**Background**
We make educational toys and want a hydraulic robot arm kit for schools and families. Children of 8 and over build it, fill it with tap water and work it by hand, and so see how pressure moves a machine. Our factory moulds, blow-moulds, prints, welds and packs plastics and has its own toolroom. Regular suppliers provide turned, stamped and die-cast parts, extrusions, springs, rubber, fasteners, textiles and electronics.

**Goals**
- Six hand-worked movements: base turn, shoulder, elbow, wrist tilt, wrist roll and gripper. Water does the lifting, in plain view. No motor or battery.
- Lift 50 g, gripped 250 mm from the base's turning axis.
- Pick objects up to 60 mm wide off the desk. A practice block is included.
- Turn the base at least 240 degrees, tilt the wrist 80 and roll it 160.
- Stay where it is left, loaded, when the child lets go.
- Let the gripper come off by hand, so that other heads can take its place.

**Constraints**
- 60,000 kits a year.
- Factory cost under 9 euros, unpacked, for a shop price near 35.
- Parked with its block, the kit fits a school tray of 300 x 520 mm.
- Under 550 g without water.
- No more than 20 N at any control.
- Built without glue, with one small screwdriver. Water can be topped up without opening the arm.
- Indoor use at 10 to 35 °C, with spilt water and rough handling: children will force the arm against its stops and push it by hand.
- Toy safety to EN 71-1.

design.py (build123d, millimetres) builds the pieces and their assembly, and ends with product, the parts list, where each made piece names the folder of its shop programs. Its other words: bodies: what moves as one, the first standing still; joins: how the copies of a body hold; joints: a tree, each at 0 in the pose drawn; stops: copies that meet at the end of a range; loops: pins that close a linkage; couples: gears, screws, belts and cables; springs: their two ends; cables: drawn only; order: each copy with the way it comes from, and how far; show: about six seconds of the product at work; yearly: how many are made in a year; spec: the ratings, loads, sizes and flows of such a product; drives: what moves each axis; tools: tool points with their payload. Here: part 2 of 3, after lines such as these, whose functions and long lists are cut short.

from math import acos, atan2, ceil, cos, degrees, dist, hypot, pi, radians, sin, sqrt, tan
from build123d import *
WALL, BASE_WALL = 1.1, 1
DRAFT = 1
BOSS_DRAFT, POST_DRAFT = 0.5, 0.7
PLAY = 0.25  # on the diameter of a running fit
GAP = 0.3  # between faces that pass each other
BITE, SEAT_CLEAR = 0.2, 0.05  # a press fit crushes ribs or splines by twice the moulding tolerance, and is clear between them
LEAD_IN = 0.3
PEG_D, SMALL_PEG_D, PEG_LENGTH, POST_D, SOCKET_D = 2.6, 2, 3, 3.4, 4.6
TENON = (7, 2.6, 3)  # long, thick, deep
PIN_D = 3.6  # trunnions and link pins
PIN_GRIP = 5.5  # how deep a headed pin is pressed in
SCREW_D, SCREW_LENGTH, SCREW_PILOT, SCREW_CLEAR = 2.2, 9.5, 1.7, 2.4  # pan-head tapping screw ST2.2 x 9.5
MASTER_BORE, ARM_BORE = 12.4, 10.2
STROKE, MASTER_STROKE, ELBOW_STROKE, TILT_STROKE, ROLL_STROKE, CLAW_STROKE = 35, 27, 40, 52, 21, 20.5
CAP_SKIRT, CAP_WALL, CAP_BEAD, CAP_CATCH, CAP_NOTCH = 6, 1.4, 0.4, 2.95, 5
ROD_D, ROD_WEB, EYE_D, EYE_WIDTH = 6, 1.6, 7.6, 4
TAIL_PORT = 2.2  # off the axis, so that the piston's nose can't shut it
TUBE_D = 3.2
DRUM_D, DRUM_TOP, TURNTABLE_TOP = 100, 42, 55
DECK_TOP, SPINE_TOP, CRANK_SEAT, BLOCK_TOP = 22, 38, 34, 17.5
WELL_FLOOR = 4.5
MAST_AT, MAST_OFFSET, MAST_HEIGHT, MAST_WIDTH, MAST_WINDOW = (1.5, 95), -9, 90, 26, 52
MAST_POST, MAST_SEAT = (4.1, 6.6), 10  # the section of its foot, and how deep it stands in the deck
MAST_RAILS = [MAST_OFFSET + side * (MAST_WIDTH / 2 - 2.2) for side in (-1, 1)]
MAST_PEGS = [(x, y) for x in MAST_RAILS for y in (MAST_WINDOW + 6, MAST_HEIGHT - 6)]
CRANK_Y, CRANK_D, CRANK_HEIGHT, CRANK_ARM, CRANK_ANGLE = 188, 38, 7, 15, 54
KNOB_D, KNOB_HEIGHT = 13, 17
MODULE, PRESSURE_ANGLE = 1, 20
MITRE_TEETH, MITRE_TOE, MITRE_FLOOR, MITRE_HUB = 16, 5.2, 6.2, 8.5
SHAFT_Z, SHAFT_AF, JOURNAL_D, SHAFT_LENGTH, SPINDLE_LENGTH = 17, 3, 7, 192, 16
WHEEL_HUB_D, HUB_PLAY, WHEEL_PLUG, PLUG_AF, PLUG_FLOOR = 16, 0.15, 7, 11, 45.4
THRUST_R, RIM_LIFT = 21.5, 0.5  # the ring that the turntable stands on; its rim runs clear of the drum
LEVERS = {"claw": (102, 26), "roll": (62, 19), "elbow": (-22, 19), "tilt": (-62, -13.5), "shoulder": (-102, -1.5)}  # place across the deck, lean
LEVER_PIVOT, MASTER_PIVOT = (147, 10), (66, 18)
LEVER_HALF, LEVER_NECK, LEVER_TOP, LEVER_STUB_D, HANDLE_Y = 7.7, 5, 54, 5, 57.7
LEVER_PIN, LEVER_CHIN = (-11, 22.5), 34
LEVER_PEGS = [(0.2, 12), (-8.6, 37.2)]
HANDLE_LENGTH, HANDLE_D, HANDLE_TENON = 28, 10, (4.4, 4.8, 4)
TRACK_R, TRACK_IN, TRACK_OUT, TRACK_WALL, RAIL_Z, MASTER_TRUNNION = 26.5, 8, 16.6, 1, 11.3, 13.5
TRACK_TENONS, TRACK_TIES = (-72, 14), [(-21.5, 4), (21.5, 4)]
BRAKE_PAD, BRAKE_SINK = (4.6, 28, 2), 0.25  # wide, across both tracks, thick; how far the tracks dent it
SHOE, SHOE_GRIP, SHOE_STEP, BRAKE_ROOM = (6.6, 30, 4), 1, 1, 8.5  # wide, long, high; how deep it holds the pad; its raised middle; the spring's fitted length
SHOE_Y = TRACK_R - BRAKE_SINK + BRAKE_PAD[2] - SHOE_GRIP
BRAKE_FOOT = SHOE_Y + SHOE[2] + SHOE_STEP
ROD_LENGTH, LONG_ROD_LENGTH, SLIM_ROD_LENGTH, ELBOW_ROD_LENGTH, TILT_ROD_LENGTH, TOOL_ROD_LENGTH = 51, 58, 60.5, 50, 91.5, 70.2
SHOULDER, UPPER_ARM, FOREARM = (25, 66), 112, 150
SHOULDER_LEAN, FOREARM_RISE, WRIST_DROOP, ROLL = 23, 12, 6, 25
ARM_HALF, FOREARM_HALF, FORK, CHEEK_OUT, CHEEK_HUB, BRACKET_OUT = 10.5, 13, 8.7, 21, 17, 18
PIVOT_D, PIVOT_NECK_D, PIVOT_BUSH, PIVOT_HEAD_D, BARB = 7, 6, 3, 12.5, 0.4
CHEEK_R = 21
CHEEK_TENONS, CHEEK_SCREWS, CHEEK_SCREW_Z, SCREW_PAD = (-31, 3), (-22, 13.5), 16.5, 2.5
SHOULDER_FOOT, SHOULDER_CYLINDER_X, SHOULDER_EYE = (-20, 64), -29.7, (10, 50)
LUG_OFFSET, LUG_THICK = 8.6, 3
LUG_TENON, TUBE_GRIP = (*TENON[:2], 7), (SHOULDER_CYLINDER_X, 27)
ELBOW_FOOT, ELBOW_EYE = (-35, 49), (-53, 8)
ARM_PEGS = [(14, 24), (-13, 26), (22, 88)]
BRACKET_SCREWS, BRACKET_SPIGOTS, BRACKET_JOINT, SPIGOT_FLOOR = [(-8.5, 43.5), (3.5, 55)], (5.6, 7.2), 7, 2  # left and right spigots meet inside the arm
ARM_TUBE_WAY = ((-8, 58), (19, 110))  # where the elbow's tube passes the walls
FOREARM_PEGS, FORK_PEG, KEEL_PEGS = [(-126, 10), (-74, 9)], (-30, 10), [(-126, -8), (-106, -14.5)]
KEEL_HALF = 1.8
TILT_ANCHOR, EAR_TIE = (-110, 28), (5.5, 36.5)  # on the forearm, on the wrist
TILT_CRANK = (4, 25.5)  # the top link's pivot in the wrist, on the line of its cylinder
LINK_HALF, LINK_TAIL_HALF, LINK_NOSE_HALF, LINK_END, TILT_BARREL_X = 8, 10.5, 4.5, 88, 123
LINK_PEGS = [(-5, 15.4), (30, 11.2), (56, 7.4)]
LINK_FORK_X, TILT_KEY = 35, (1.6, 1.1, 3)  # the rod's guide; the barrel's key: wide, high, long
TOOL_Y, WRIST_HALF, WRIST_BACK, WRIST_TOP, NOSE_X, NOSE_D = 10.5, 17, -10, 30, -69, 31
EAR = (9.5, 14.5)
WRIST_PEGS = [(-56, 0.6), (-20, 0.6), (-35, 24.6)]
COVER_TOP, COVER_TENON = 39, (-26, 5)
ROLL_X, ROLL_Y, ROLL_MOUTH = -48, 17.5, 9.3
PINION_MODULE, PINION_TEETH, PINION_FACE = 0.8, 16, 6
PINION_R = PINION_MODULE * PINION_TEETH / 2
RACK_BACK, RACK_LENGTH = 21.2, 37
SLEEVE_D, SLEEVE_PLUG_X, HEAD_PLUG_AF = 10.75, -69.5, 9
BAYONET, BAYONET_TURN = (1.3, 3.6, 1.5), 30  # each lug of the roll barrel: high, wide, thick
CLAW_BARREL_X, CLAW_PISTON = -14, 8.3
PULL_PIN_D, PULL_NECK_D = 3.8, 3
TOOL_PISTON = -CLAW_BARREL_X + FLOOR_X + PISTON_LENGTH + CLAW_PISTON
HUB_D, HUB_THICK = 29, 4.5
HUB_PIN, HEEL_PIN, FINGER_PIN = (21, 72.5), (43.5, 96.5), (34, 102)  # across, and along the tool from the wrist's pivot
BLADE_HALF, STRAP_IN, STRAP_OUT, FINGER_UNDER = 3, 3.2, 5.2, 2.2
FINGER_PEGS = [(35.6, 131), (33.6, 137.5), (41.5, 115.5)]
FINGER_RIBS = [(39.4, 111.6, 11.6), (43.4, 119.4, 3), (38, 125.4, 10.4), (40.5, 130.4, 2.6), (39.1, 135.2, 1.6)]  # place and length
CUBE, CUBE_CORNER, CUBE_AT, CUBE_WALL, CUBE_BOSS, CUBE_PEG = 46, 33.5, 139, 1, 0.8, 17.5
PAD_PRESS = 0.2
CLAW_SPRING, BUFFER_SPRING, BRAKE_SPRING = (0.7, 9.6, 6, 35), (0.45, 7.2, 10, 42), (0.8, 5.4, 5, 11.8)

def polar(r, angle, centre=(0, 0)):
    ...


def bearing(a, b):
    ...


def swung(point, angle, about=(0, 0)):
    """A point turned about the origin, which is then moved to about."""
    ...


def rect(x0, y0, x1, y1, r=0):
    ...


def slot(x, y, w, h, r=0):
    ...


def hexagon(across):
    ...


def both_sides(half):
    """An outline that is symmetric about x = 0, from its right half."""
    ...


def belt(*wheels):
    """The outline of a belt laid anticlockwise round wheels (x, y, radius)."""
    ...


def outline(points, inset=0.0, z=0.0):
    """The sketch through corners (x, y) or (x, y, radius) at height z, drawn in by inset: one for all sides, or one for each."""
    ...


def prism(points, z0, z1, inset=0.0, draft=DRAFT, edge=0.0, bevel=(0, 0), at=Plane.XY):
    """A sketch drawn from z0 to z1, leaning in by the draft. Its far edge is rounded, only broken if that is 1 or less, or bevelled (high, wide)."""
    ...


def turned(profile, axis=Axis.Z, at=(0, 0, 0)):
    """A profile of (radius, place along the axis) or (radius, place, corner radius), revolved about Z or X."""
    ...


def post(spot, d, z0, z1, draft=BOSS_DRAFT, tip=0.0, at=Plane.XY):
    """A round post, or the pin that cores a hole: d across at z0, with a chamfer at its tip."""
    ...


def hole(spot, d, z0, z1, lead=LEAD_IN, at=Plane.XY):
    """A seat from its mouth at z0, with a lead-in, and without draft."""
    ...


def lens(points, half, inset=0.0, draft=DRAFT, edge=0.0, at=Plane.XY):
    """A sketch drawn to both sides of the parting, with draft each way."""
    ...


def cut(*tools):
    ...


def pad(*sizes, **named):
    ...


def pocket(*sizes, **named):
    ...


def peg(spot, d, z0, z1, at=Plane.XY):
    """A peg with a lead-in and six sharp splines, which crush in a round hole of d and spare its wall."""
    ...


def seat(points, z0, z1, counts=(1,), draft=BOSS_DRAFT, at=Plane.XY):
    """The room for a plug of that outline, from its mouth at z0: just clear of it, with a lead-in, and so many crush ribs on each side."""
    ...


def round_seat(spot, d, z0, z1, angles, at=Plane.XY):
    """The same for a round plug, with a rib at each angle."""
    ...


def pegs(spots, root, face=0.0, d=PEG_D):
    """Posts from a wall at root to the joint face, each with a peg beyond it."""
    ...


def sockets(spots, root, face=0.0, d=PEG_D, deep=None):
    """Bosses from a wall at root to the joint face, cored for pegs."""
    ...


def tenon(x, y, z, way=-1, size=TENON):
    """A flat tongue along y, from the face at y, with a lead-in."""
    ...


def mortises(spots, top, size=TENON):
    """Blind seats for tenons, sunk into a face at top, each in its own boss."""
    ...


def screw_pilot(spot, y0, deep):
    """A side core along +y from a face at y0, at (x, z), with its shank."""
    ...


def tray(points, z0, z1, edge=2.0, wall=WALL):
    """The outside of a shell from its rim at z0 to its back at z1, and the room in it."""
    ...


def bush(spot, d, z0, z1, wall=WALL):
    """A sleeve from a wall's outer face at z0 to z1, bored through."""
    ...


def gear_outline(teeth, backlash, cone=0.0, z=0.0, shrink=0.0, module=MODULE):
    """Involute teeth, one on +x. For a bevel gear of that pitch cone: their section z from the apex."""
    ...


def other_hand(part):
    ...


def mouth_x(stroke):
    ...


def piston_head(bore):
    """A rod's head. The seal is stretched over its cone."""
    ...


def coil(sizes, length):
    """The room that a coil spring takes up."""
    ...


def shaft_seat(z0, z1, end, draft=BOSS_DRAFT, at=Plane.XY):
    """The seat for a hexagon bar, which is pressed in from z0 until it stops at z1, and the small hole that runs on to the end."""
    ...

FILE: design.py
def make_crank():
    """A dished disc with a hole in its middle and a lobe for the knob. Its hub stands on z = 0, and its rim runs clear."""
    r, dish, spindle_top = CRANK_D / 2, CRANK_HEIGHT - 0.9, SHAFT_Z + MITRE_FLOOR + SPINDLE_LENGTH - CRANK_SEAT - 0.1
    with BuildPart() as crank:
        shape, room = tray(belt((0, 0, r), (CRANK_ARM, 0, KNOB_D / 2 + 0.5)), GAP, CRANK_HEIGHT, 1.6)
        add(shape)
        cut(room)
        add(post((0, 0), 21, CRANK_HEIGHT - 0.5, dish - WALL, 20))
        cut(post((0, 0), 17.6, CRANK_HEIGHT + 0.01, dish, 30))
        add([post((0, 0), JOURNAL_D + 1.8, dish - 0.5, 0), post((CRANK_ARM, 0), PIN_D + 2.4, CRANK_HEIGHT - 0.5, GAP, DRAFT)])
        cut(Rot(0, 0, -CRANK_ANGLE) * shaft_seat(0, spindle_top, dish + 1), hole((CRANK_ARM, 0), PIN_D, CRANK_HEIGHT, CRANK_HEIGHT - PIN_GRIP - 0.2))
    return crank.part


def make_crank_knob():
    with BuildPart() as knob:
        add(turned([((PIN_D + PLAY) / 2, 0), (KNOB_D / 2 - 1.1, 0), (KNOB_D / 2 - 0.6, 0.5), (KNOB_D / 2, KNOB_HEIGHT), (KNOB_D / 2 - WALL, KNOB_HEIGHT), (KNOB_D / 2 - WALL - 0.5, 1.6),
                    (PIN_D / 2 + 1.6, 1.6), (PIN_D / 2 + 1.5, EYE_WIDTH), ((PIN_D + PLAY) / 2, EYE_WIDTH)]))
    return knob.part


def make_headed_pin():
    """Its head bears at x = 0. An eye or the knob turns under it, and its end is pressed home."""
    journal = EYE_WIDTH + 2 * GAP
    with BuildPart() as pin:
        add(turned([(0, 1.6), (2.8, 1.35), (3.2, 0.9), (3.2, 0), (PIN_D / 2, 0), (PIN_D / 2, -journal), (0, -journal)], Axis.X))
        add(peg((0, 0), PIN_D, -journal, -journal - PIN_GRIP, Plane.YZ))
    return pin.part


# ---------------------------------------------------------------- tube mast
def mast_pilot():
    return screw_pilot((MAST_RAILS[1], (MAST_POST[1] - TENON[1]) / 2), -MAST_SEAT, SCREW_LENGTH - 0.4)


def make_mast():
    """It stands on y = 0, with its front toward +z. The tubes rise before its plate and behind its two bars."""
    x0, x1, back, deep = MAST_OFFSET - MAST_WIDTH / 2, MAST_OFFSET + MAST_WIDTH / 2, -TENON[1] / 2, MAST_POST[1]
    shape = [(-5, 0), (5, 0), (5, 17), (x1, 21), (x1, MAST_HEIGHT, 2), (x0, MAST_HEIGHT, 2), (x0, 28), (-5, 17)]
    with BuildPart() as mast:
        pad(shape, back, back + 1.5)
        pocket(rect(x0 + 4.2, MAST_WINDOW, x1 - 4.2, MAST_HEIGHT + 1), back + 2, back - 1)
        for x in MAST_RAILS:
            pad(rect(x - 1.9, 30.5, x + 1.9, MAST_HEIGHT - 1.3), back + 1, back + deep)
        # One rail runs on down into the deck, where a screw holds it
        pad(rect(MAST_RAILS[1] - MAST_POST[0] / 2, -MAST_SEAT, MAST_RAILS[1] + MAST_POST[0] / 2, 32, 0.5), back, back + deep, draft=BOSS_DRAFT)
        for y in (MAST_WINDOW + 6, MAST_HEIGHT - 3):
            pad(slot(MAST_OFFSET, y, MAST_WIDTH - 6, 2.6), back, back + deep - 0.1)
            pocket(slot(MAST_OFFSET, y, MAST_WIDTH - 8.6, 3), back, back + deep - 1.4)
        cut(mast_pilot(), *[hole(spot, SMALL_PEG_D, back, back + 3.4) for spot in MAST_PEGS])
    return mast.part


def make_mast_clamp():
    back = -TENON[1] / 2
    with BuildPart() as clamp:
        pad(rect(MAST_OFFSET - MAST_WIDTH / 2 - 1.5, MAST_WINDOW - 1, MAST_OFFSET + MAST_WIDTH / 2 + 1.5, MAST_HEIGHT + 1.5, 2.5), back, back - 1.5, edge=0.6)
        add([peg(spot, SMALL_PEG_D, back, back + PEG_LENGTH) for spot in MAST_PEGS])
    return clamp.part


# ---------------------------------------------------------------- lever units
def track_half(pegged):
    """An arc whose smooth rim the brake rides on, and a rail that reaches forward to the master's trunnion. Two ties join the pair."""
    r, floor, rim = TRACK_R, WELL_FLOOR - LEVER_PIVOT[1], 1.2
    trunnion = (MASTER_PIVOT[0] - LEVER_PIVOT[0], MASTER_PIVOT[1] - LEVER_PIVOT[1])
    arc = [(-r, floor), (r, floor), (r, r, r), (-r, r, r)]
    rail = [(trunnion[0] - 4.5, floor), (trunnion[0] + 14, floor), (trunnion[0] + 19, 4.5), (-r + 0.9, 4.5), (-r + 2.4, 10), (trunnion[0] + 6, 10), (trunnion[0] + 3, trunnion[1] + 4.2, 3), (trunnion[0] - 4.5, trunnion[1] + 4.2, 3)]
    with BuildPart() as track:
        add([prism(arc, RAIL_Z, TRACK_OUT, edge=1.6), prism(arc, RAIL_Z, TRACK_IN, bevel=(1.2, 0.6))])
        pad(rail, RAIL_Z, RAIL_Z + TRACK_WALL)
        # A band runs round the outer face, with a small stud inside it
        add(turned([(r - 5, TRACK_OUT - 0.5), (r - 1.8, TRACK_OUT - 0.5), (r - 2.4, TRACK_OUT + 0.4), (r - 4.4, TRACK_OUT + 0.4)]) & prism(rect(-r, 0, r, r), RAIL_Z, TRACK_OUT + 1))
        add(post((7, 18), 3, TRACK_OUT - 0.5, TRACK_OUT + 0.6, DRAFT, LEAD_IN))
        add(post(trunnion, PIN_D + 3, RAIL_Z + 0.5, RAIL_Z - 1.2))
        pocket([(-r, floor - 3), (TRACK_TENONS[1] - 4, floor - 3), (TRACK_TENONS[1] - 4, floor), (r, floor), *arc[2:]], TRACK_IN, TRACK_OUT - TRACK_WALL, rim, edge=0.6)
        add(post((0, 0), LEVER_STUB_D + 2.6, TRACK_OUT - 0.5, TRACK_IN, DRAFT))
        pad(rect(-0.55, 3, 0.55, r - 1), TRACK_OUT - 0.5, RAIL_Z + 1.5, draft=BOSS_DRAFT)  # a rib backs the rim
        cut(hole((0, 0), LEVER_STUB_D + PLAY, TRACK_IN, TRACK_IN + 4), post((0, 0), LEVER_STUB_D - 0.2, TRACK_IN + 3, TRACK_OUT - TRACK_WALL, DRAFT), hole(trunnion, PIN_D + PLAY, RAIL_Z - 1.2, RAIL_Z + 2))
        add([tenon(x, floor, RAIL_Z + TENON[1] / 2) for x in TRACK_TENONS])
        pad(slot(TRACK_TENONS[0], floor + 1, TENON[0] + 2, 1.9), RAIL_Z + 0.5, RAIL_Z + TENON[1] + 0.3)
        (pegs if pegged else sockets)(TRACK_TIES, TRACK_OUT - 0.6, -TRACK_IN if pegged else TRACK_IN, SMALL_PEG_D)
    return track.part


def make_track_left():
    return track_half(True)


def make_track_right():
    return other_hand(track_half(False))


def lever_half(pegged):
    body = [(-4.7, -4.7, 4.6), (4.7, -4.7, 4.6), (5.5, 44, 3), (-3, 48, 3), (-11.8, 44, 3), (-11.8, LEVER_CHIN, 1.5), (-5, LEVER_CHIN)]
    neck = rect(-4.2, 42, 4, LEVER_TOP)
    ear = belt((*LEVER_PIN, 3.6), (-5.5, LEVER_PIN[1] - 3, 1.2), (-5.5, LEVER_PIN[1] + 3, 1.2))
    (outside, room), (neck_outside, neck_room) = tray(body, 0, LEVER_HALF, 1), tray(neck, 0, LEVER_NECK, 1)
    face, (thick, wide, deep) = EYE_WIDTH / 2 + PLAY, HANDLE_TENON
    root, roof, nest = LEVER_HALF - 0.6, BRAKE_FOOT + BRAKE_ROOM, BRAKE_SPRING[1] / 2 + 0.15
    with BuildPart() as lever:
        add([outside, neck_outside, prism(ear, face, face + 1.7)])
        cut(room, neck_room)
        add(post((0, 0), LEVER_STUB_D, LEVER_HALF - 0.5, TRACK_IN + 3.6, tip=LEAD_IN))
        cut(post((0, 0), LEVER_STUB_D - 2.4, LEVER_HALF - 2, TRACK_IN + 2.4))
        # A rib backs the rod's ear, a window guides the brake's shoe, and its spring stands in a nest
        pad(slot(0.1, LEVER_PIN[1], 9, 1.1), root, face, draft=BOSS_DRAFT)
        pocket(rect(-SHOE[0] / 2, SHOE_Y - BRAKE_PAD[2] + SHOE_GRIP - 0.3, SHOE[0] / 2, SHOE_Y + SHOE[2] + 0.5), LEVER_HALF + 0.1, LEVER_HALF - 2, -0.12)
        pad([(-nest - 1.3, roof - 2.5), (-nest, roof - 2.5), (-nest, roof - 0.05), (nest, roof - 0.05), (nest, roof - 2.5), (4.8, roof - 2.5), (4.8, roof + 1.3), (-nest - 1.3, roof + 1.3)], root, 0, draft=POST_DRAFT)
        pad(slot(0, roof - 1, 1.1, 3), root, nest, draft=BOSS_DRAFT)
        pad(rect(-11.2, LEVER_CHIN + 0.6, *LEVER_PEGS[1]), root, 0, draft=BOSS_DRAFT)  # ties the upper boss into the corner
        (pegs if pegged else sockets)(LEVER_PEGS, root)
        if pegged:  # the handle's tenon is rooted in this half and keyed into the other
            pad(slot(0, 0, thick, wide), LEVER_TOP - 3, LEVER_TOP + deep, draft=0, bevel=(0.4, 0.4), at=Plane.ZX)
            pad(rect(-wide / 2, LEVER_TOP - 3, wide / 2, LEVER_TOP - 0.5), 0, LEVER_NECK - 0.6, draft=0)
            add(post(LEVER_PIN, PIN_D, face + 0.5, -face - 1.6, tip=LEAD_IN))
        else:
            cut(hole(LEVER_PIN, PIN_D + 0.05, face, face + 2), prism(slot(0, LEVER_TOP, wide + 0.15, 4), 0, thick / 2 + 0.05))
    return lever.part


def make_lever_left():
    return lever_half(True)


def make_lever_right():
    return other_hand(lever_half(False))


def make_brake_shoe():
    """A bar through the lever's windows, y across and z up. It holds the pad below and the spring above; its raised middle keeps it in the lever."""
    wide, long, high = SHOE
    with BuildPart() as shoe:
        pad(slot(0, 0, wide, long, 0.8), 0, high)
        cut(*[prism([(side * (TRACK_IN + 0.5), high), (side * long / 2, high - 1.8), (side * long / 2, high + 1)], -wide, wide, draft=0, at=Plane.YZ) for side in (1, -1)])
        pad(slot(0, 0, wide - 0.4, 2 * (LEVER_HALF - WALL) - 0.5), high - 0.5, high + SHOE_STEP)
        add(post((0, 0), BRAKE_SPRING[1] - 2 * BRAKE_SPRING[0] - 0.3, high, high + SHOE_STEP + 2, tip=0.5))
        pocket(slot(0, 0, *BRAKE_PAD[:2]), 0, SHOE_GRIP, BITE / 2, 0)
        cut(*[prism(slot(0, side * 4.8, 3.4, 2.2, 0.6), high + SHOE_STEP, SHOE_GRIP + 1.2) for side in (1, -1)])
    return shoe.part


def make_brake_pad():
    with BuildPart() as rubber:
        with BuildSketch():
            Rectangle(*BRAKE_PAD[:2])
        extrude(amount=BRAKE_PAD[2])
    return rubber.part


def make_brake_spring():
    """It presses the pad on the tracks with 24 N. That holds 510 N mm at any angle, against 300 from the loaded shoulder and 345 from the open claw, and 9 N at the handle slides it on."""
    return coil(BRAKE_SPRING, BRAKE_ROOM)


def make_handle():
    """A spindle along x, cored from below, which is -z."""
    r, half, under = HANDLE_D / 2, HANDLE_LENGTH / 2, LEVER_TOP - HANDLE_Y
    with BuildPart() as handle:
        add(turned([(0, -half), (r - 2, 0.2 - half, 2.4), (r + 0.25, 0, 40), (r - 2, half - 0.2, 2.4), (0, half)], Axis.X))
        pocket(slot(0, 0, 40, 20), under, -r - 1, draft=0)
        cut(seat(slot(0, 0, *HANDLE_TENON[:2]), under, under + HANDLE_TENON[2] + 0.2, (2,)))
        pocket(slot(0, 0, 3.4, 3.6), under + 1, 3)
        for way in (1, -1):
            pocket([(way * 3.6, -2.5, 0.8), (way * 10.8, -1.6, 1.4), (way * 10.8, 1.6, 1.4), (way * 3.6, 2.5, 0.8)], -r, 1.6)
    return handle.part


# ---------------------------------------------------------------- turntable and shoulder
def make_turntable():
    r, top, rim, x, y = DRUM_D / 2, TURNTABLE_TOP, DRUM_TOP + RIM_LIFT, SHOULDER_CYLINDER_X, SHOULDER_FOOT[0]
    trough, root = rect(x - 2.6, y - 1, x + 2.6, y + 34, 2), top - 0.6
    screws = [(side * CHEEK_SCREW_Z, SHOULDER[0] + along) for side in (1, -1) for along in CHEEK_SCREWS]
    inside = post((0, 0), DRUM_D - 1, DRUM_TOP, top - 0.4, DRAFT, 1.6)
    with BuildPart() as table:
        add(turned([(0, top), (r - 0.25, top, 2.5), (r, rim), (r - WALL, rim), (r - 0.25 - WALL, top - WALL, 1.3), (0, top - WALL)]))
        pad(slot(x + 4, y - 11, 9, 6, 1), top - 0.5, top + 3, bevel=(0.3, 0.3))
        pocket(slot(x + 4, y - 11, 6.2, 3.2), top + 3, top + 0.2)
        # The ring that it stands on, and ribs from the cylinder's foot and the cheeks' screws
        add(turned([(THRUST_R + side * half, z) for side, half, z in ((-1, 0.66, root), (-1, 0.5, DRUM_TOP - 0.08), (1, 0.5, DRUM_TOP - 0.08), (1, 0.66, root))]))
        ribs = [rect(side * (CHEEK_SCREW_Z + 2.6), 10, side * (CHEEK_SCREW_Z + 3.8), r) for side in (1, -1)] + [rect(-r, y - 5.7, 0, y - 4.5), rect(-0.6, -r, 0.6, -THRUST_R)]
        add([prism(rib, root, top - 5) & inside for rib in ribs])
        # The shoulder's tube leaves through a trough, and is pinched between two posts
        pad(trough, top - 0.5, top - 9.6, -WALL)
        pocket(trough, top, top - 9.6 + WALL)
        add([prism(slot(TUBE_GRIP[0] + side * (TUBE_D / 2 + 0.6), TUBE_GRIP[1], 1.6, 6, 0.5), top - 0.5, top + 6, draft=BOSS_DRAFT, edge=0.6) for side in (1, -1)])
        # The hub's socket with its screw boss, the stop lug, and seats and screw pads for cheeks and lugs
        add(post((0, 0), PLUG_AF + 4.6, top - 0.5, rim, DRAFT))
        cut(seat(hexagon(PLUG_AF), rim, rim + WHEEL_PLUG), post((0, 0), PLUG_AF - 0.2, rim + 1, top - WALL))
        add(post((0, 0), 2 * SCREW_D + 0.9, root, PLUG_FLOOR, DRAFT))
        cut(hole((0, 0), SCREW_PILOT, PLUG_FLOOR, top - WALL))
        add(prism(rect(-1.2, -r, 1.2, -42), root, rim, draft=BOSS_DRAFT) & inside)
        mortises([(side * (ARM_HALF + GAP + TENON[1] / 2), SHOULDER[0] + t) for side in (1, -1) for t in CHEEK_TENONS], top)
        mortises([(x + side * LUG_OFFSET, y) for side in (1, -1)], top, LUG_TENON)
        add([post(spot, 2 * SCREW_D + 2.4, root, top - SCREW_PAD, DRAFT) for spot in screws])
        cut(*[post(spot, SCREW_CLEAR, top + 1, top - SCREW_PAD - 1, 0) for spot in screws])
    return table.part


def make_cylinder_lug():
    foot = TURNTABLE_TOP - SHOULDER_FOOT[1]
    with BuildPart() as lug:
        add(lens([(-6.5, foot), (6.5, foot), (5, 6, 4.9), (-5, 6, 4.9)], LUG_THICK / 2, edge=0.5))
        add(tenon(0, foot, 0, size=LUG_TENON))
        Cylinder((PIN_D + PLAY) / 2, LUG_THICK, mode=Mode.SUBTRACT)
    return lug.part


def cheek_pilots(hand=1):
    return [screw_pilot((x, hand * CHEEK_SCREW_Z), TURNTABLE_TOP - SHOULDER[1] + 0.3, SCREW_LENGTH - SCREW_PAD + 0.4) for x in CHEEK_SCREWS]


def make_cheek_left():
    r, foot, rim = CHEEK_R, TURNTABLE_TOP - SHOULDER[1], ARM_HALF + GAP
    arch = [(-r, foot), (r - 1, foot), (r, r, r - 0.6), (-r, r, r - 0.6)]
    crown = [(1.4 - r, foot), (r - 2.4, foot), (r - 1.4, r - 1.4, r - 2), (1.4 - r, r - 1.4, r - 2)]
    toe = [(-38, foot), (-14, foot), (-14, 0), (-27, 0, 2), (-38, foot + 4.5, 1)]
    (face, face_room), (front, front_room) = tray(crown, rim, CHEEK_OUT, 2.4), tray(toe, rim, CHEEK_OUT - 1.5, 0)
    with BuildPart() as cheek:
        add([prism(arch, rim, rim + 4.6, bevel=(0.8, 0.7)), face, front])
        cut(face_room, front_room, prism(arch, rim, rim + 3, WALL))
        add(post((0, 0), 20.2, CHEEK_OUT - 0.6, CHEEK_HUB - WALL, 5))
        cut(post((0, 0), 17.6, CHEEK_OUT, CHEEK_HUB, 5))
        bush((0, 0), PIVOT_D + PLAY, CHEEK_HUB, rim)
        # Two tenons locate it, and two screws from under the turntable hold it down
        add([tenon(x, foot, rim + TENON[1] / 2) for x in CHEEK_TENONS])
        for x, root in zip(CHEEK_SCREWS, (CHEEK_OUT - 2, CHEEK_OUT - 0.6)):
            pad(rect(x - SCREW_D, foot + 0.5, x + SCREW_D, foot + SCREW_LENGTH - 0.8), root, CHEEK_SCREW_Z - SCREW_D, bevel=(1, 1))
        cut(*cheek_pilots())
    return cheek.part


def make_cheek_right():
    return other_hand(make_cheek_left())


def split_end(catch, half_slit, half_wide):
    """A slit along a pin, and two flats beyond its catch, so that the barbs close far enough to pass their hole."""
    cut(lens(rect(catch - 4, -half_slit, -1.2, half_slit, 0.8 * half_slit), PIVOT_D, draft=-DRAFT))
    cut(*[prism(rect(catch - 4, -PIVOT_D, catch + 0.1, PIVOT_D), way * half_wide, way * PIVOT_D, draft=-DRAFT) for way in (1, -1)])


def pivot_pin(reach, head):
    """Its head bears at x = 0. The outer link turns on its journal; its split neck snaps into the inner link, reach further on."""
    r, neck, catch = PIVOT_D / 2, PIVOT_NECK_D / 2 - 0.03, -reach - PIVOT_BUSH - 0.05
    with BuildPart() as pin:
        add(turned([*head, (r, 0), (r, -reach + 0.05), (neck, -reach), (neck, catch), (neck + BARB, catch - 0.05), (neck + BARB, catch - 0.6), (neck - 0.6, catch - 2.6), (0, catch - 2.65)], Axis.X))
        split_end(catch, 1.2, 2.4)
    return pin.part


def make_pivot_pin():
    return pivot_pin(FORK + 0.2, [(0, 2.2), (PIVOT_HEAD_D / 2, 1.6, 1), (PIVOT_HEAD_D / 2, 0.06)])


def shoulder_pin_hollow():
    return post((0, 0), 6.4, 40, 1.8, at=Plane.YZ)


def make_shoulder_pin():
    with BuildPart() as pin:
        add(pivot_pin(CHEEK_HUB - ARM_HALF + 0.2, [(0, 10), (5, 9.9, 1), (5.2, 0.06)]))
        cut(shoulder_pin_hollow())
    return pin.part


# ---------------------------------------------------------------- upper arm
def upper_arm_shell(pegged):
    top, root = UPPER_ARM, ARM_HALF - 0.6
    shape = [(-20.5, -5.5, 5), (0, -10.4, 10), (11, -6.7, 8), (25, 22, 25), (31, 62, 40), (31, 96, 14), (7, top + 13, 12), (-13, top + 13, 12.4), (-13, top - 6, 10), (-3, 64, 8), (-21, 41, 10), (-23.5, 18, 40)]
    outside, room = tray(shape, 0, ARM_HALF, 4)
    with BuildPart() as shell:
        add(outside)
        pad([(-15, 22, 3), (19, 22, 3), (22, 35.5, 2), (-16, 35.5, 2)], root, ARM_HALF + 0.5, bevel=(0.4, 0.4))
        pad([(3, 64, 2), (20, 64, 2), (20, 93, 2), (-2, 95, 2)], root, ARM_HALF + 0.5, bevel=(0.4, 0.4))
        cut(room)
        for pivot in ((0, 0), (0, top)):
            bush(pivot, PIVOT_NECK_D, ARM_HALF, ARM_HALF - PIVOT_BUSH)
        for spot in BRACKET_SCREWS:
            bush(spot, BRACKET_SPIGOTS[0 if pegged else 1] + 0.1, ARM_HALF, ARM_HALF - PIVOT_BUSH)
        (pegs if pegged else sockets)(ARM_PEGS, root)
        cut(*[prism(slot(*spot, 9, 11), 0, TUBE_D / 2 + 0.5) for spot in ARM_TUBE_WAY])
    return shell.part


def make_upper_arm_left():
    return upper_arm_shell(True)


def make_upper_arm_right():
    return other_hand(upper_arm_shell(False))


def bracket(far):
    """Two stout spigots of each bracket pass into the upper arm, where screws from the far side draw the pair together."""
    shape = [(-48.5, 37.5, 11), (6, 37, 8), (16.5, 47, 5), (15, 61, 4), (-48.5, 60.5, 11)]
    outside, room = tray(shape, ARM_HALF, BRACKET_OUT, 3)
    root, end = BRACKET_OUT - 0.6, -SHOULDER_CYLINDER_X - EYE_WIDTH / 2 - GAP
    web = lambda a, b: prism([swung(corner, bearing(a, b), a) for corner in rect(0, -0.6, dist(a, b), 0.6)], root, ARM_HALF + 0.6, draft=POST_DRAFT)
    with BuildPart() as plate:
        add(outside)
        cut(room)
        add(post(ELBOW_FOOT, 11.6, root, BRACKET_OUT - 3.2, 10))
        add(post(ELBOW_FOOT, 9.8, root, ARM_HALF, DRAFT))
        # Spigots, and webs from them to the trunnion and to the stud for the shoulder rod's eye
        add([web(ELBOW_FOOT, BRACKET_SCREWS[0]), web(*BRACKET_SCREWS)])
        add([post(spot, BRACKET_SPIGOTS[far] + 0.17, root, -BRACKET_JOINT if far else BRACKET_JOINT, POST_DRAFT, LEAD_IN) for spot in BRACKET_SCREWS])
        if far:
            add([post(SHOULDER_EYE, PIN_D + 3.4, root, z, DRAFT) for z in (end, ARM_HALF)] + [web(SHOULDER_EYE, spot) for spot in BRACKET_SCREWS])
            cut(hole(SHOULDER_EYE, PIN_D, end, end - PIN_GRIP - 0.3), post(SHOULDER_EYE, PIN_D - 0.1, end - 3, ARM_HALF + 1.5))
            for spot in BRACKET_SCREWS:
                cut(post(spot, 2 * SCREW_D + 0.9, BRACKET_OUT, SPIGOT_FLOOR - BRACKET_JOINT, POST_DRAFT), post(spot, SCREW_CLEAR, 0, -BRACKET_JOINT - 1, 0))
        else:
            cut(*[hole(spot, SCREW_PILOT, BRACKET_JOINT, BRACKET_JOINT + SCREW_LENGTH - 0.8) for spot in BRACKET_SCREWS])
        cut(post(ELBOW_FOOT, 9, BRACKET_OUT, BRACKET_OUT - 2, 10), round_seat(ELBOW_FOOT, PIN_D + 3, ARM_HALF, ARM_HALF + 3.5, range(0, 360, 60)), post(ELBOW_FOOT, PIN_D + 2.6, ARM_HALF + 3, BRACKET_OUT - 3.2))
    return plate.part


def make_bracket_left():
    return bracket(False)


def make_bracket_right():
    return other_hand(bracket(True))


def make_trunnion_liner():
    """The black disc inside each bracket's ear; z is across the arm."""
    bore, plug, face = (PIN_D + PLAY) / 2, (PIN_D + 3) / 2, ARM_BORE / 2 + WALL + 0.7
    with BuildPart() as liner:
        add(turned([(bore + LEAD_IN, face), (3.5, face), (3.6, ARM_HALF - 1.4), (10.3, ARM_HALF - 1.4), (10.4, face + 1.3), (11.5, face + 1.3), (11.6, ARM_HALF), (plug, ARM_HALF),
                    (plug, ARM_HALF + 2.6), (plug - LEAD_IN, ARM_HALF + 3), (bore + 0.2, ARM_HALF + 3), (bore, ARM_HALF - 0.4), (bore, face + LEAD_IN)]))
    return liner.part

# ---------------------------------------------------------------- forearm and top link
def forearm_shell(pegged):
    nose, fork_out, root, face = -FOREARM, ARM_HALF + FORK, FOREARM_HALF - 0.6, EYE_WIDTH / 2 + PLAY
    body = [(nose - 9.2, -9.2, 9), (-136, -9.5, 8), (-118, -20, 14), (-101, -22.5, 25), (-60, -11, 40), (-22, -7.5, 3.2), (-8, 16.4, 3.2), (-40, 18.5, 30), (-133, 19.5, 4), (-136, 9.2, 4), (nose - 9.2, 9.2, 9)]
    fork = [(-39, -8, 7), (14.6, -17, 14.4), (14.6, 14.2, 14.4), (-39, 17.2, 9)]
    (outside, room), (cheek, cheek_room) = tray(body, 0, FOREARM_HALF, 3), tray(fork, 0, fork_out, 3.2)
    band, band_room = tray([(-43.5, -6.6, 7), (-20, -6.6), (-20, 16), (-43.5, 16.8, 9)], 0, FOREARM_HALF + 3, 1)
    with BuildPart() as shell:
        add([outside, cheek, band])
        pad([(-122, -3, 1.5), (-76, -4.5, 1.5), (-76, 6.5, 1.5), (-122, 7.5, 1.5)], root, FOREARM_HALF + 0.5, bevel=(0.4, 0.4))
        add(turned([(0, fork_out - 0.6), (9.5, fork_out - 0.6), (8.6, fork_out + 0.8), (7.2, fork_out + 0.8), (6.8, fork_out + 0.1), (0, fork_out + 0.1)]))
        pad(belt((*TILT_ANCHOR, 4), (TILT_ANCHOR[0] - 9.5, 16.5, 1), (TILT_ANCHOR[0] + 9.5, 16.5, 1)), face, face + 2)
        cut(room, cheek_room, band_room)
        # Openings for the upper arm's head, the elbow cylinder and the tilt rod's eye, and the keel's slit
        pocket(slot(TILT_ANCHOR[0], 19, 23, 4), 0, face)
        pocket([(-27, -30), (25, -30), (25, 25), (-1, 25), (-1, 11), (-27, 5)], 0, ARM_HALF + GAP)
        pocket(rect(-68, -20, -25, -3), 0, ARM_BORE / 2 + 3.5)
        pocket([(-137, -5), (-137, -30), (-97, -30), (-97, -16)], 0, KEEL_HALF + 0.05)
        bush((0, 0), PIVOT_D + PLAY, fork_out + 0.1, ARM_HALF + GAP)
        bush((nose, 0), PIVOT_NECK_D, FOREARM_HALF, FOREARM_HALF - PIVOT_BUSH)
        if pegged:
            pegs(FOREARM_PEGS, root)
            pegs([FORK_PEG], fork_out - 0.6)
            pegs(KEEL_PEGS, root, KEEL_HALF + 0.05)
            add([post(ELBOW_EYE, PIN_D + 0.8, root, face), post(ELBOW_EYE, PIN_D, face, -face - 2.5, tip=LEAD_IN), post(TILT_ANCHOR, PIN_D, face + 0.5, -face - 1.9, tip=LEAD_IN)])
        else:
            sockets(FOREARM_PEGS, root)
            sockets([FORK_PEG], fork_out - 0.6)
            add([post(spot, POST_D, root, KEEL_HALF + 0.05) for spot in KEEL_PEGS])
            sockets([ELBOW_EYE], root, face, PIN_D + 0.05)
            cut(hole(TILT_ANCHOR, PIN_D + 0.05, face, face + 2.5))
    return shell.part


def make_forearm_left():
    return forearm_shell(True)


def make_forearm_right():
    return other_hand(forearm_shell(False))


def make_keel():
    """The black chin under the forearm's nose."""
    with BuildPart() as keel:
        add(lens([(-143, -10, 0.6), (-142, -13, 1), (-120, -22.5, 10), (-97.5, -26, 1), (-98, -17), (-105, -10, 3), (-126, -3.5, 3), (-135.5, -8), (-136, -10)], KEEL_HALF))
        cut(*[post(spot, PEG_D, -3, 3, 0) for spot in KEEL_PEGS])
    return keel.part


def top_link_half(pegged):
    """The nose dives to that line, so the rod bears no side load."""
    r, cap_face, pin = ARM_BORE / 2 + WALL, TILT_BARREL_X - mouth_x(TILT_STROKE) - CAP_WALL, LINK_PIN[0]
    arch = [(-22, 8.5, 1.5), (-10, 8.5, 10), (1, 6.5, 10), (16, 6, 10), (38, -4, 10), (62, -8.5), (62, 9.8), (33, 15.5, 20), (14, 18.5, 6), (0, 20.5, 8), (-12, 19.5, 3), (-15, 14.5, 2), (-22, 14, 1.5)]
    flank = [(15, 7.2, 1), (38, -3.2, 10), (60, -7.6), (60, 9.4), (33, 14.8, 20), (15, 17.6, 1)]
    tail = [(52, -7.6, 2), (62, -9.8, 4), (LINK_END, -8.8, 3), (LINK_END, 8.8, 3), (62, 11.4, 6), (44, 13.6, 1.7)]
    nose = [(pin - 3.8, -3.8, 3.7), (pin + 2.5, -3.8, 3.7), (pin + 18, 8.1, 6), (-15, 8.8), (-15, 13.8), (pin + 15, 13.6, 8), (pin - 3.8, 2, 3.7)]
    (back, back_room), (neck, neck_room) = tray(tail, 0, LINK_TAIL_HALF, 1.6), tray(nose, 0, LINK_NOSE_HALF, 0)
    with BuildPart() as link:
        add([prism(arch, 0, LINK_HALF, bevel=(1.2, 1.1)), prism(flank, 0, LINK_HALF + 1.3, bevel=(1.1, 1.1)), back, neck])
        for x in (LINK_END - 14, LINK_END - 9, LINK_END - 4):
            pad(slot(x, 0, 2.2, 14, 0.6), LINK_TAIL_HALF - 0.5, LINK_TAIL_HALF + 0.5, bevel=(0.4, 0.4))
        cut(prism(arch, 0, LINK_HALF - WALL, WALL, bevel=(0.5, 0.5)), prism(flank, 0, LINK_HALF + 0.2, WALL + 0.3, bevel=(0.6, 0.6)), back_room, neck_room)
        # The rod and its anchor pass along the open underside, and a long slot opens the tail's top
        pocket([(-14, -12), (52, -12), (56, 3.6), (22, 8.5), (-14, 11)], 0, 4.7)
        pocket(slot(0, 64, 6.4, 36, 3.1), 16, 7.9, draft=0, at=Plane.ZX)
        # Ribs hold the cap and the barrel's flange between them
        for x in (cap_face - 0.7, cap_face + CAP_WALL + CAP_SKIRT + 2.1):
            add(prism(slot(x, 0, 1.3, 30), LINK_TAIL_HALF - 0.7, 0, draft=BOSS_DRAFT) & prism(tail, 0, LINK_TAIL_HALF, 0.6))
        cut(post((0, 0), 2 * r + 0.15, cap_face + 5, LINK_END + 1, 0, at=Plane.YZ), post((0, 0), ROD_D + 1, cap_face - 3, cap_face + 1, 0, at=Plane.YZ))
        # The rear rib is notched for the barrel's key, and a fork takes the rod's side web between its eye and the cap, so that the rod can't buckle
        pocket(rect(cap_face + CAP_WALL + CAP_SKIRT, -r - TILT_KEY[1] - 0.2, LINK_END - 10, 0), 0, (TILT_KEY[0] + PLAY) / 2)
        jaw, tips = (ROD_WEB + PLAY) / 2, ROD_WEB / 2 + GAP
        add(prism(slot(LINK_FORK_X, 0, 1.3, 8), LINK_HALF + 0.7, tips, draft=BOSS_DRAFT) & (prism(arch, 0, LINK_HALF, 0.1, bevel=(1.2, 1.1)) + prism(flank, 0, LINK_HALF + 1.2, 0.6, bevel=(1.1, 1.1))))
        pocket(both_sides([(jaw + LEAD_IN + 0.1, tips - 0.1), (jaw + 0.02, tips + LEAD_IN), (jaw, ROD_D / 2 + GAP)]), LINK_FORK_X - 1, LINK_FORK_X + 1, draft=0, at=Plane.YZ)
        add([post(LINK_PIN, PIN_D + 0.03, LINK_NOSE_HALF - 0.5, LINK_NOSE_HALF + 4.3, POST_DRAFT, LEAD_IN), post(LINK_PIN, PIN_D + 3, LINK_NOSE_HALF - 0.5, 0, DRAFT)])
        for spot, half in zip((*LINK_PEGS, LINK_PIN), (LINK_HALF, LINK_HALF + 1.3, LINK_TAIL_HALF, LINK_NOSE_HALF)):
            (pegs if pegged else sockets)([spot], half - 0.6)
    return link.part


def make_top_link_left():
    return top_link_half(True)


def make_top_link_right():
    return other_hand(top_link_half(False))


# ---------------------------------------------------------------- wrist
def roll_socket():
    """The room for the roll barrel: a ribbed seat with a keyway for each lug."""
    r, spot, mouth = MASTER_BORE / 2 + WALL, (ROLL_X, ROLL_Y), WRIST_HALF + 2
    keyways = Pos(*spot) * Rot(0, 0, -BAYONET_TURN) * prism(slot(0, 0, 2 * (r + BAYONET[0] + 0.2), BAYONET[1] + 0.4), ROLL_MOUTH, mouth, draft=-BOSS_DRAFT)
    return round_seat(spot, 2 * r, mouth, ROLL_MOUTH, (35, 95, 215, 275)) + keyways


def wrist_shell(near):
    back, root, cheek_in, cheek_out = WRIST_BACK, WRIST_HALF - 0.6, FOREARM_HALF + GAP, FOREARM_HALF + FORK
    body = [(-61, -3.2, 3), (back, -3.2), (back, WRIST_TOP), (-42, WRIST_TOP, 3.2), (-43.5, 24.2, 0.5), (-61, 24.2, 3)]
    cheek = [(back - 2.4, -2.7, 1.5), (back + 0.6, -2.7), (-4, -9.6, 5), (9.6, -7, 8), (10.5, 4, 20), (16.5, 20.5, 2), (13.5, 26, 2), (back - 3, 26.5, 2)]
    cheek_room = [(back + 1.6, -1.8, 2), (-3.3, -8.1, 4), (8.3, -5.9, 7), (9.2, 4.2, 20), (15.1, 20.4, 1), (12.7, 24.6, 1), (back + 1.6, 25, 1)]
    ear = [(back - 1, 25.4), (31, 25.4), (31, 30, 2), (18, 38.5, 8), (5, 43, 6), (-3.5, 39.5, 3), (-4, WRIST_TOP - 0.3), (back - 1, WRIST_TOP - 0.3)]
    (outside, room), (tower, tower_room) = tray(body, 0, WRIST_HALF, 2.4), tray([(-58, 20), (-40, 20), (-40, 34.5), (-52, 34.5), (-52, 27.6), (-58, 27.6)], 0, 5.5, 0)
    nose = lambda w: post((TOOL_Y, 0), NOSE_D - 2 * w, NOSE_X - 1, -57, 0, at=Plane.YZ) & prism(rect(NOSE_X, -10, -57.7, 30), 0, 20, 1.2 * w)
    lugs = MASTER_BORE + 2 * (WALL + BAYONET[0])
    ribs = (ROLL_X - PINION_FACE / 2 - GAP - 0.7, ROLL_X + PINION_FACE / 2 + GAP + 0.7)
    with BuildPart() as shell:
        add([outside, tower, nose(0)])
        pad(rect(back - 1, -3.2, back + 1, WRIST_TOP), 0, cheek_in)  # the back wall leans out, since the core forms it under cheek and ear
        pocket(rect(back, -10, 10, 40), 0, cheek_in)
        add([prism(cheek, cheek_in, cheek_out, bevel=(1, 1)), prism(ear, *EAR, bevel=(0.7, 0.7)) - prism(rect(back, 15, 12, 25.6), EAR[0], EAR[1] + 1)])
        pad(rect(-58, -1.4, -11.5, 7.6, 0.8), root, WRIST_HALF + 1, bevel=(0.5, 0.5))
        pad(rect(-38.5, 12, -19, 27, 0.8), root, WRIST_HALF + 0.5, bevel=(0.4, 0.4))
        if not near:
            add(post((ROLL_X, ROLL_Y), lugs + 3.6, 0, WRIST_HALF + 2, DRAFT))
        cut(room, tower_room, nose(WALL))
        cut(prism(cheek_room, cheek_in, cheek_out - WALL), prism([(-8.4, 26.6), (29.7, 26.6), (29.7, 29.4), (17.4, 37.4), (9, 37.9), (3, 37.9), (-2.3, 38.6), (-2.7, 28.4), (-8.4, 28.4)], EAR[0], EAR[1] - WALL))
        # Bulkheads for the roll sleeve and the claw cylinder
        for x in (*ribs, CLAW_BARREL_X - 12):
            pad(rect(x - 0.7, -2.4, x + 0.7, 23.4), root - 0.3, 0, draft=BOSS_DRAFT)
        cut(post((TOOL_Y, 0), SLEEVE_D + PLAY, ROLL_X - PINION_FACE / 2, NOSE_X - 1, at=Plane.YZ), post((TOOL_Y, 0), ROD_D + 1, ROLL_X, ROLL_X + 6, 0, at=Plane.YZ))
        cut(post((TOOL_Y, 0), ARM_BORE + 2 * WALL + 0.15, CLAW_BARREL_X - 14, CLAW_BARREL_X - 10, 0, at=Plane.YZ))
        # Webs tie the bosses to the walls
        width = (POST_D if near else SOCKET_D) - 0.4
        add([prism(rect(x - width / 2, -2.6, x + width / 2, y), root - 0.3, 0, draft=BOSS_DRAFT) & outside for x, y in WRIST_PEGS[:2]])
        add(prism(slot(CLAW_BARREL_X + 1.7, TOOL_Y, 3.4, 5.6), root - 0.3, ARM_BORE / 2 + WALL + 0.6, draft=BOSS_DRAFT))
        sockets([(CLAW_BARREL_X, TOOL_Y)], root, ARM_BORE / 2 + WALL + 0.6, PIN_D + 0.1)
        cut(post((TOOL_Y + TAIL_PORT, 0), TUBE_D + 1.6, back - 2, back + 1, 0, at=Plane.YZ))
        # The roll barrel's seat, with a ledge for each lug to turn under; the rack's windows, and a rib that backs it all the way from one to the other
        if not near:
            add(post((ROLL_X, ROLL_Y), lugs + 2.9, root, ROLL_MOUTH - WALL, DRAFT))
            cut(roll_socket())
            for side in (1, -1):
                pocket(slot(ROLL_X + side * (lugs / 2 - 0.7), ROLL_Y, 2, BAYONET[1] + 1.4), ROLL_MOUTH - WALL - 0.1, ROLL_MOUTH + BAYONET[2] + 0.1)
        pocket(rect(ROLL_X - PINION_FACE / 2 - 0.2, TOOL_Y + PINION_R - PINION_MODULE - 0.2, ROLL_X + PINION_FACE / 2 + 0.2, RACK_BACK + 0.2), *((WRIST_HALF - 3, WRIST_HALF + 2) if near else (ROLL_MOUTH - 2, ROLL_MOUTH + 1)), inset=-0.05)
        add(prism(rect(ROLL_X - 0.8, RACK_BACK + 0.08, ROLL_X + 0.8, 23.8), root if near else ROLL_MOUTH - 0.5, 0, draft=BOSS_DRAFT) & outside)
        bush((0, 0), PIVOT_D + PLAY, cheek_out, cheek_in)
        add([post(TILT_CRANK, PIN_D + 3, EAR[1] - 0.6, LINK_NOSE_HALF + GAP, DRAFT), post(TILT_CRANK, PIN_D + 3.3, cheek_out - 0.6, EAR[1] - 0.7) & prism(cheek, cheek_in - 1, cheek_out, 0.3)])
        cut(post(TILT_CRANK, PIN_D + PLAY + 0.05, LINK_NOSE_HALF, EAR[1] - WALL - 0.4, POST_DRAFT), hole(TILT_CRANK, PIN_D + PLAY, LINK_NOSE_HALF + GAP, LINK_NOSE_HALF + 1))
        add(post(EAR_TIE, SOCKET_D + 0.8, EAR[1] - 0.6, 0, POST_DRAFT))
        cut(post(EAR_TIE, PEG_D + 0.5, EAR[1], 4.2, POST_DRAFT))
        add(tenon(COVER_TENON[0], WRIST_TOP, COVER_TENON[1], 1))
        pocket(slot(COVER_TENON[0], WRIST_TOP - 0.5, TENON[0] + 1, 3), 0, COVER_TENON[1] - TENON[1] / 2)
        if near:
            pegs(WRIST_PEGS, root - 0.3)
            add(peg(EAR_TIE, PEG_D, 0, 0.2 - PEG_LENGTH))
        else:
            sockets(WRIST_PEGS, root - 0.3)
            cut(hole(EAR_TIE, PEG_D, 0, PEG_LENGTH))
    return shell.part


def make_wrist_left():
    return wrist_shell(True)


def make_wrist_right():
    return other_hand(wrist_shell(False))


def make_wrist_cover():
    """A bevelled hood with a forked front and two windows; x runs back, y across, and its rim is z = 0."""
    high = COVER_TOP - WRIST_TOP
    half = [(-50, 6.4), (-55, 8.5), (-49, 17.5), (-13, 17.5), (-6, 14), (-5, 8)]
    plan = half + [(x, -y) for x, y in reversed(half)]
    slopes = [0.5, 2.5, 6, 3, 0.5, 0.5, 0.5, 3, 6, 2.5, 0.5, 0.5]
    hood = lambda w: Solid.make_loft([outline(plan, [w + lean + s * k for s in slopes], z).outer_wire() for z, lean, k in ((0.2 - w, 0, 0), (3, 0.1, 0), (high - w, 0.1, 1 - w / 8))], ruled=True)
    with BuildPart() as cover:
        add(hood(0))
        cut(hood(WALL))
        pocket([(-60, -6), (-39.5, -6), (-39.5, 6), (-60, 6)], -1, 4.8)
        spots = [(COVER_TENON[0], side * COVER_TENON[1]) for side in (1, -1)]
        add([prism(slot(*spot, *TENON[:2]), high - 0.6, 0.2, -WALL - 0.3) for spot in spots])
        cut(*[seat(slot(*spot, *TENON[:2]), 0.2, high - WALL, (2, 0)) for spot in spots])
        pocket(slot(-27.5, 0, 6.5, 4.4, 0.6), high + 1, high - 2)
        pocket(slot(-38, 0, 7, 8, 3), high + 1, high - 2)
    return cover.part


def make_roll_sleeve():
    """The pinion, its journal and the keyed plug that takes any of the heads. z runs forward from the pinion's middle."""
    end = ROLL_X - SLEEVE_PLUG_X
    with BuildPart() as sleeve:
        loft([gear_outline(PINION_TEETH, 0.08, z=-PINION_FACE / 2, module=PINION_MODULE), gear_outline(PINION_TEETH, 0.18, z=PINION_FACE / 2, shrink=0.05, module=PINION_MODULE)], ruled=True)
        add(post((0, 0), SLEEVE_D, PINION_FACE / 2, end))
        pad(hexagon(HEAD_PLUG_AF), end, end + HUB_THICK - 1.3, draft=0, bevel=(0.5, LEAD_IN))
        cut(post((0, 0), SLEEVE_D - 3, -PINION_FACE / 2, end - 1), post((0, 0), ROD_D + 2 * PLAY + 0.1, end - 2, end + HUB_THICK))
    return sleeve.part


def make_roll_rack():
    """Rack and piston in one: x from the piston's back, teeth toward -y. Its tip is chamfered for the window that it enters."""
    pitch, line, flank = pi * PINION_MODULE, TOOL_Y + PINION_R - ROLL_Y, tan(radians(PRESSURE_ANGLE))
    middle, low, high, tip = ROLL_MOUTH + ROLL_STROKE / 2, line - PINION_MODULE, RACK_BACK - ROLL_Y, RACK_LENGTH
    gap = lambda x: [(x + side * (pitch / 4 + 0.05 - up * flank), line + up) for side, up in ((-1, -1), (1, -1), (1, 1), (-1, 1))]
    with BuildPart() as rack:
        add(lens([(-0.5, low), (tip - 1, low), (tip, low + 0.6), (tip, high - 0.6), (tip - 1, high), (-0.5, high)], PINION_FACE / 2))
        cut(*[prism([(side * (PINION_FACE / 2 + 0.3), tip - 1.5), (side * (PINION_FACE / 2 - 0.9), tip + 0.5), (side * PINION_FACE, tip + 0.5)], low - 1, high + 1, draft=0, at=Plane.ZX) for side in (1, -1)])
        piston_head(MASTER_BORE)
        cut(*[prism(gap(middle + k * pitch), -PINION_FACE, PINION_FACE, draft=0) for k in range(-5, 6)])
    return rack.part


# ---------------------------------------------------------------- claw: x across, y forward from the wrist's pivot
def hub_socket():
    """The hub's side core: its shank, the keyed seat and the way for the tool rod."""
    back = -SLEEVE_PLUG_X
    return Plane.ZX * (post((0, 0), HEAD_PLUG_AF + 4, back, back - 30, 0) + seat(hexagon(HEAD_PLUG_AF), back, back + HUB_THICK - 1.2) + post((0, 0), ROD_D + 1, back, back + HUB_THICK, 0))


def make_claw_hub():
    r, back = HUB_D / 2, -SLEEVE_PLUG_X
    with BuildPart() as hub:
        add(Plane.ZX * turned([(0, back), (HEAD_PLUG_AF / 2 + 2, back), (r, back + 0.25), (r, back + 2.2), (r - 2, back + 2.5), (r - 2.6, back + HUB_THICK - 0.3, 0.8), (0, back + HUB_THICK)]))
        for side in (1, -1):
            add(lens(belt((side * HUB_PIN[0], HUB_PIN[1], 3.6), (side * 9, back + 2.4, 2)), BLADE_HALF))
            cut(post((side * HUB_PIN[0], HUB_PIN[1]), PIN_D + PLAY, -BLADE_HALF, BLADE_HALF, 0))
            cut(*[post((side * 16.4, HUB_PIN[1] - 0.2), 2.8, face * BLADE_HALF, face, DRAFT) for face in (1, -1)])
        cut(hub_socket())
    return hub.part


def strap_pin(spot):
    """It passes a blade and is pressed into the opposite strap."""
    add([post(spot, PIN_D + 0.1, STRAP_IN + 0.5, -STRAP_IN), peg(spot, PIN_D - 0.4, -STRAP_IN, -STRAP_OUT)])


def make_claw_link():
    """Half a link; the same piece, turned end for end, closes it."""
    half = dist(HUB_PIN, HEEL_PIN) / 2
    with BuildPart() as link:
        pad(slot(0, 0, 2 * half, 4.6), STRAP_IN, STRAP_OUT - 0.02, edge=0.7)  # its waist clears the crossbar when the claw is shut
        add([post((x, 0), 6.8, STRAP_IN, STRAP_OUT, DRAFT, 0.4) for x in (half, -half)])
        pad(slot(0, 0, 2 * half - 17, 1.4, 0.5), STRAP_IN + 0.5, 0)
        strap_pin((half, 0))
        cut(hole((-half, 0), PIN_D - 0.4, STRAP_IN, STRAP_OUT))
    return link.part


def make_crossbar():
    """Half the bar; the same piece, turned over, closes it. The tool rod slides in between its ribs up to a stop, and a pull pin holds it."""
    (x, y), eye = FINGER_PIN, TOOL_PISTON + TOOL_ROD_LENGTH
    with BuildPart() as bar:
        pad(both_sides([(8, eye - 6, 6), (x + 3.6, y - 3.4, 3.3), (x + 3.6, y + 3.4, 3.3), (10, eye + 5, 6)]), STRAP_IN, STRAP_OUT, edge=0.6)
        for side in (1, -1):
            for post_x in (15, 24):
                pad(slot(side * post_x, eye + post_x / 20 - 0.6, 1.2, 9.4 - post_x / 7), STRAP_IN + 0.5, 0)
            pad(slot(side * 3.8, eye - 0.5, 1.3, 9.6), STRAP_IN + 0.5, 0)
            cut(*[prism(slot(side * across, eye + across / 20 - 0.5, *size, 1.2), STRAP_OUT, STRAP_IN) for across, size in ((9.5, (6, 4.6)), (19.5, (5, 3.6)), (27.4, (2.8, 2.8)))])
        pad(slot(0, eye + 3.8, 7.6, 1.2), STRAP_IN + 0.5, 0)
        add(post((0, eye), PULL_PIN_D + 3.2, STRAP_IN + 0.5, EYE_WIDTH / 2 + 0.1))
        strap_pin((x, y))
        cut(hole((-x, y), PIN_D - 0.4, STRAP_IN, STRAP_OUT), hole((0, eye), PULL_PIN_D + 0.1, STRAP_OUT, 0))
    return bar.part


def make_pull_pin():
    """Its head bears at x = 0. Its split end springs through the rod's eye, and slopes both ways so that fingers can draw it.
    The claw then slides off rod and plug for another head."""
    r, neck, step, catch = PULL_PIN_D / 2, PULL_NECK_D / 2, EYE_WIDTH / 2 + 0.1 - STRAP_OUT, -EYE_WIDTH / 2 - 0.05 - STRAP_OUT
    with BuildPart() as pin:
        add(turned([(0, 1.6), (3, 1.4), (3.4, 1), (2.8, 0.02), (r, 0), (r, step + 0.05), (neck, step), (neck, catch), (r, catch - BARB), (r, catch - 1.9), (neck, catch - 2.8), (0, catch - 2.85)], Axis.X))
        split_end(catch, 0.6, 1.15)
    return pin.part


def finger_half(pegged):
    plate = [(38.6, 106.4, 1), (45.6, 103.5, 1), (45.6, 118, 20), (42, 132, 12), (36.5, 142, 2), (30.8, 141, 1), (30.8, 130, 5), (33.4, 118, 20), (32.6, 108.4, 1)]
    under = FINGER_UNDER
    with BuildPart() as finger:
        add([prism(belt((*FINGER_PIN, 3.7), (*HEEL_PIN, 3.7), (43.2, 109, 1.8), (35.4, 109, 1.8)), under, face) for face in (0, BLADE_HALF)])
        pad(plate, under, STRAP_OUT, edge=0.6)
        for rib in FINGER_RIBS:
            pad(slot(*rib, 1.2), under + 0.5, 0)
        cut(*[post(spot, PIN_D + PLAY, -1, BLADE_HALF + 1, 0) for spot in (FINGER_PIN, HEEL_PIN)])
        cut(prism(slot(37, 115.6, 3.6, 5, 1.4), STRAP_OUT, under), prism(slot(38.6, 121.6, 6, 4.4, 1.6), STRAP_OUT, under))
        if pegged:
            add([post(spot, PEG_D + 0.4, under + 0.5, -under) + peg(spot, PEG_D, -under, -STRAP_OUT + 0.2) for spot in FINGER_PEGS])
        else:
            cut(*[hole(spot, PEG_D, under, STRAP_OUT) for spot in FINGER_PEGS])
    return finger.part


def make_finger_upper():
    return finger_half(True)


def make_finger_lower():
    return other_hand(finger_half(False))


def make_grip_pad():
    face = CUBE / 2 + CUBE_BOSS - PAD_PRESS
    with BuildPart() as grip:
        add(lens(rect(face, 128.5, 30.6, 145, 1.2), 6, edge=1))
        add(lens([(29, 129), (38.6, 128, 2), (38.6, 133, 3), (35.6, 141, 2), (29, 141)], 2.15))
        cut(*[post(spot, PEG_D + 0.35, -3, 3, 0) for spot in FINGER_PEGS[:2]])
        cut(*[prism(slot(27, y, 2.6, 5.6, 0.8), side * 6, side) for y in (133.1, 140.4) for side in (1, -1)])
    return grip.part


def cube_corners(w):
    corner = Plane(Vector(1, 1, 1).normalized() * (CUBE_CORNER - w), z_dir=(1, 1, 1))
    return [Rot(0, 0, 90 * k) * post((0, 0), 40, 0, 15, 0, at=corner) for k in range(4)]


def cube_form(w):
    """Half the cube, with cut corners and bevelled edges."""
    half = CUBE / 2
    with BuildPart() as form:
        pad([polar((half - 1.2) * sqrt(2), 45 + 90 * k + turn) for k in range(4) for turn in (-2.8, 2.8)], 0, half - w, w, BOSS_DRAFT, bevel=(2.2 - w / 2, 2.2 - w / 2))
        cut(*cube_corners(w))
    return form.part


def make_cube_half():
    half = CUBE / 2
    top, step = half + CUBE_BOSS, CUBE_BOSS / 2
    boss = turned([(0, half - 0.6), (15.5, half - 0.6), (14, top - step), (8.6, top - step), (8, top), (0, top)])
    dish = turned([(0, half - 2), (15, half - 2), (13.4, top - step - CUBE_WALL), (8.2, top - step - CUBE_WALL), (7.6, top - CUBE_WALL), (0, top - CUBE_WALL)])
    faces = [Rot(0, 0, 0), *[Rot(0, 0, 90 * k) * Rot(89.5, 0, 0) for k in range(4)]]
    with BuildPart() as cube:
        add([cube_form(0), *[face * boss for face in faces]])
        cut(cube_form(CUBE_WALL), *[face * dish for face in faces])
        pocket(slot(0, 0, 80, 80), 0, -30, draft=0)
        pegs([(CUBE_PEG, CUBE_PEG), (-CUBE_PEG, -CUBE_PEG)], half - 0.5)
        sockets([(CUBE_PEG, -CUBE_PEG), (-CUBE_PEG, CUBE_PEG)], half - 0.5, deep=12)
        cut(*cube_corners(0))
    return cube.part


# ---------------------------------------------------------------- the pose
def side(point, angle=0.0, x=0.0):
    """The place of a piece that is drawn in side view."""
    return Location(Plane.YZ) * Pos(*point, x) * Rot(0, 0, angle)


ELBOW = swung((0, UPPER_ARM), -SHOULDER_LEAN, SHOULDER)
WRIST = swung((-FOREARM, 0), -FOREARM_RISE, ELBOW)
SHOULDER_PIN, ELBOW_PIVOT = swung(SHOULDER_EYE, -SHOULDER_LEAN, SHOULDER), swung(ELBOW_FOOT, -SHOULDER_LEAN, SHOULDER)
ELBOW_PIN, ANCHOR = swung(ELBOW_EYE, -FOREARM_RISE, ELBOW), swung(TILT_ANCHOR, -FOREARM_RISE, ELBOW)
TILT_PIN = swung(TILT_CRANK, WRIST_DROOP, WRIST)
LINK_SLOPE, LINK_PIN = bearing(TILT_PIN, ANCHOR), (-dist(TILT_PIN, ANCHOR), 0)

LEVER_PINS = {name: swung(LEVER_PIN, -lean, LEVER_PIVOT) for name, (_, lean) in LEVERS.items()}
RACK_SHIFT = radians(ROLL % (360 / PINION_TEETH)) * PINION_R

FLIP, ABOUT_FACE, ALONG_X = Rot(180, 0, 0), Rot(0, 180, 0), Rot(0, 90, 0)
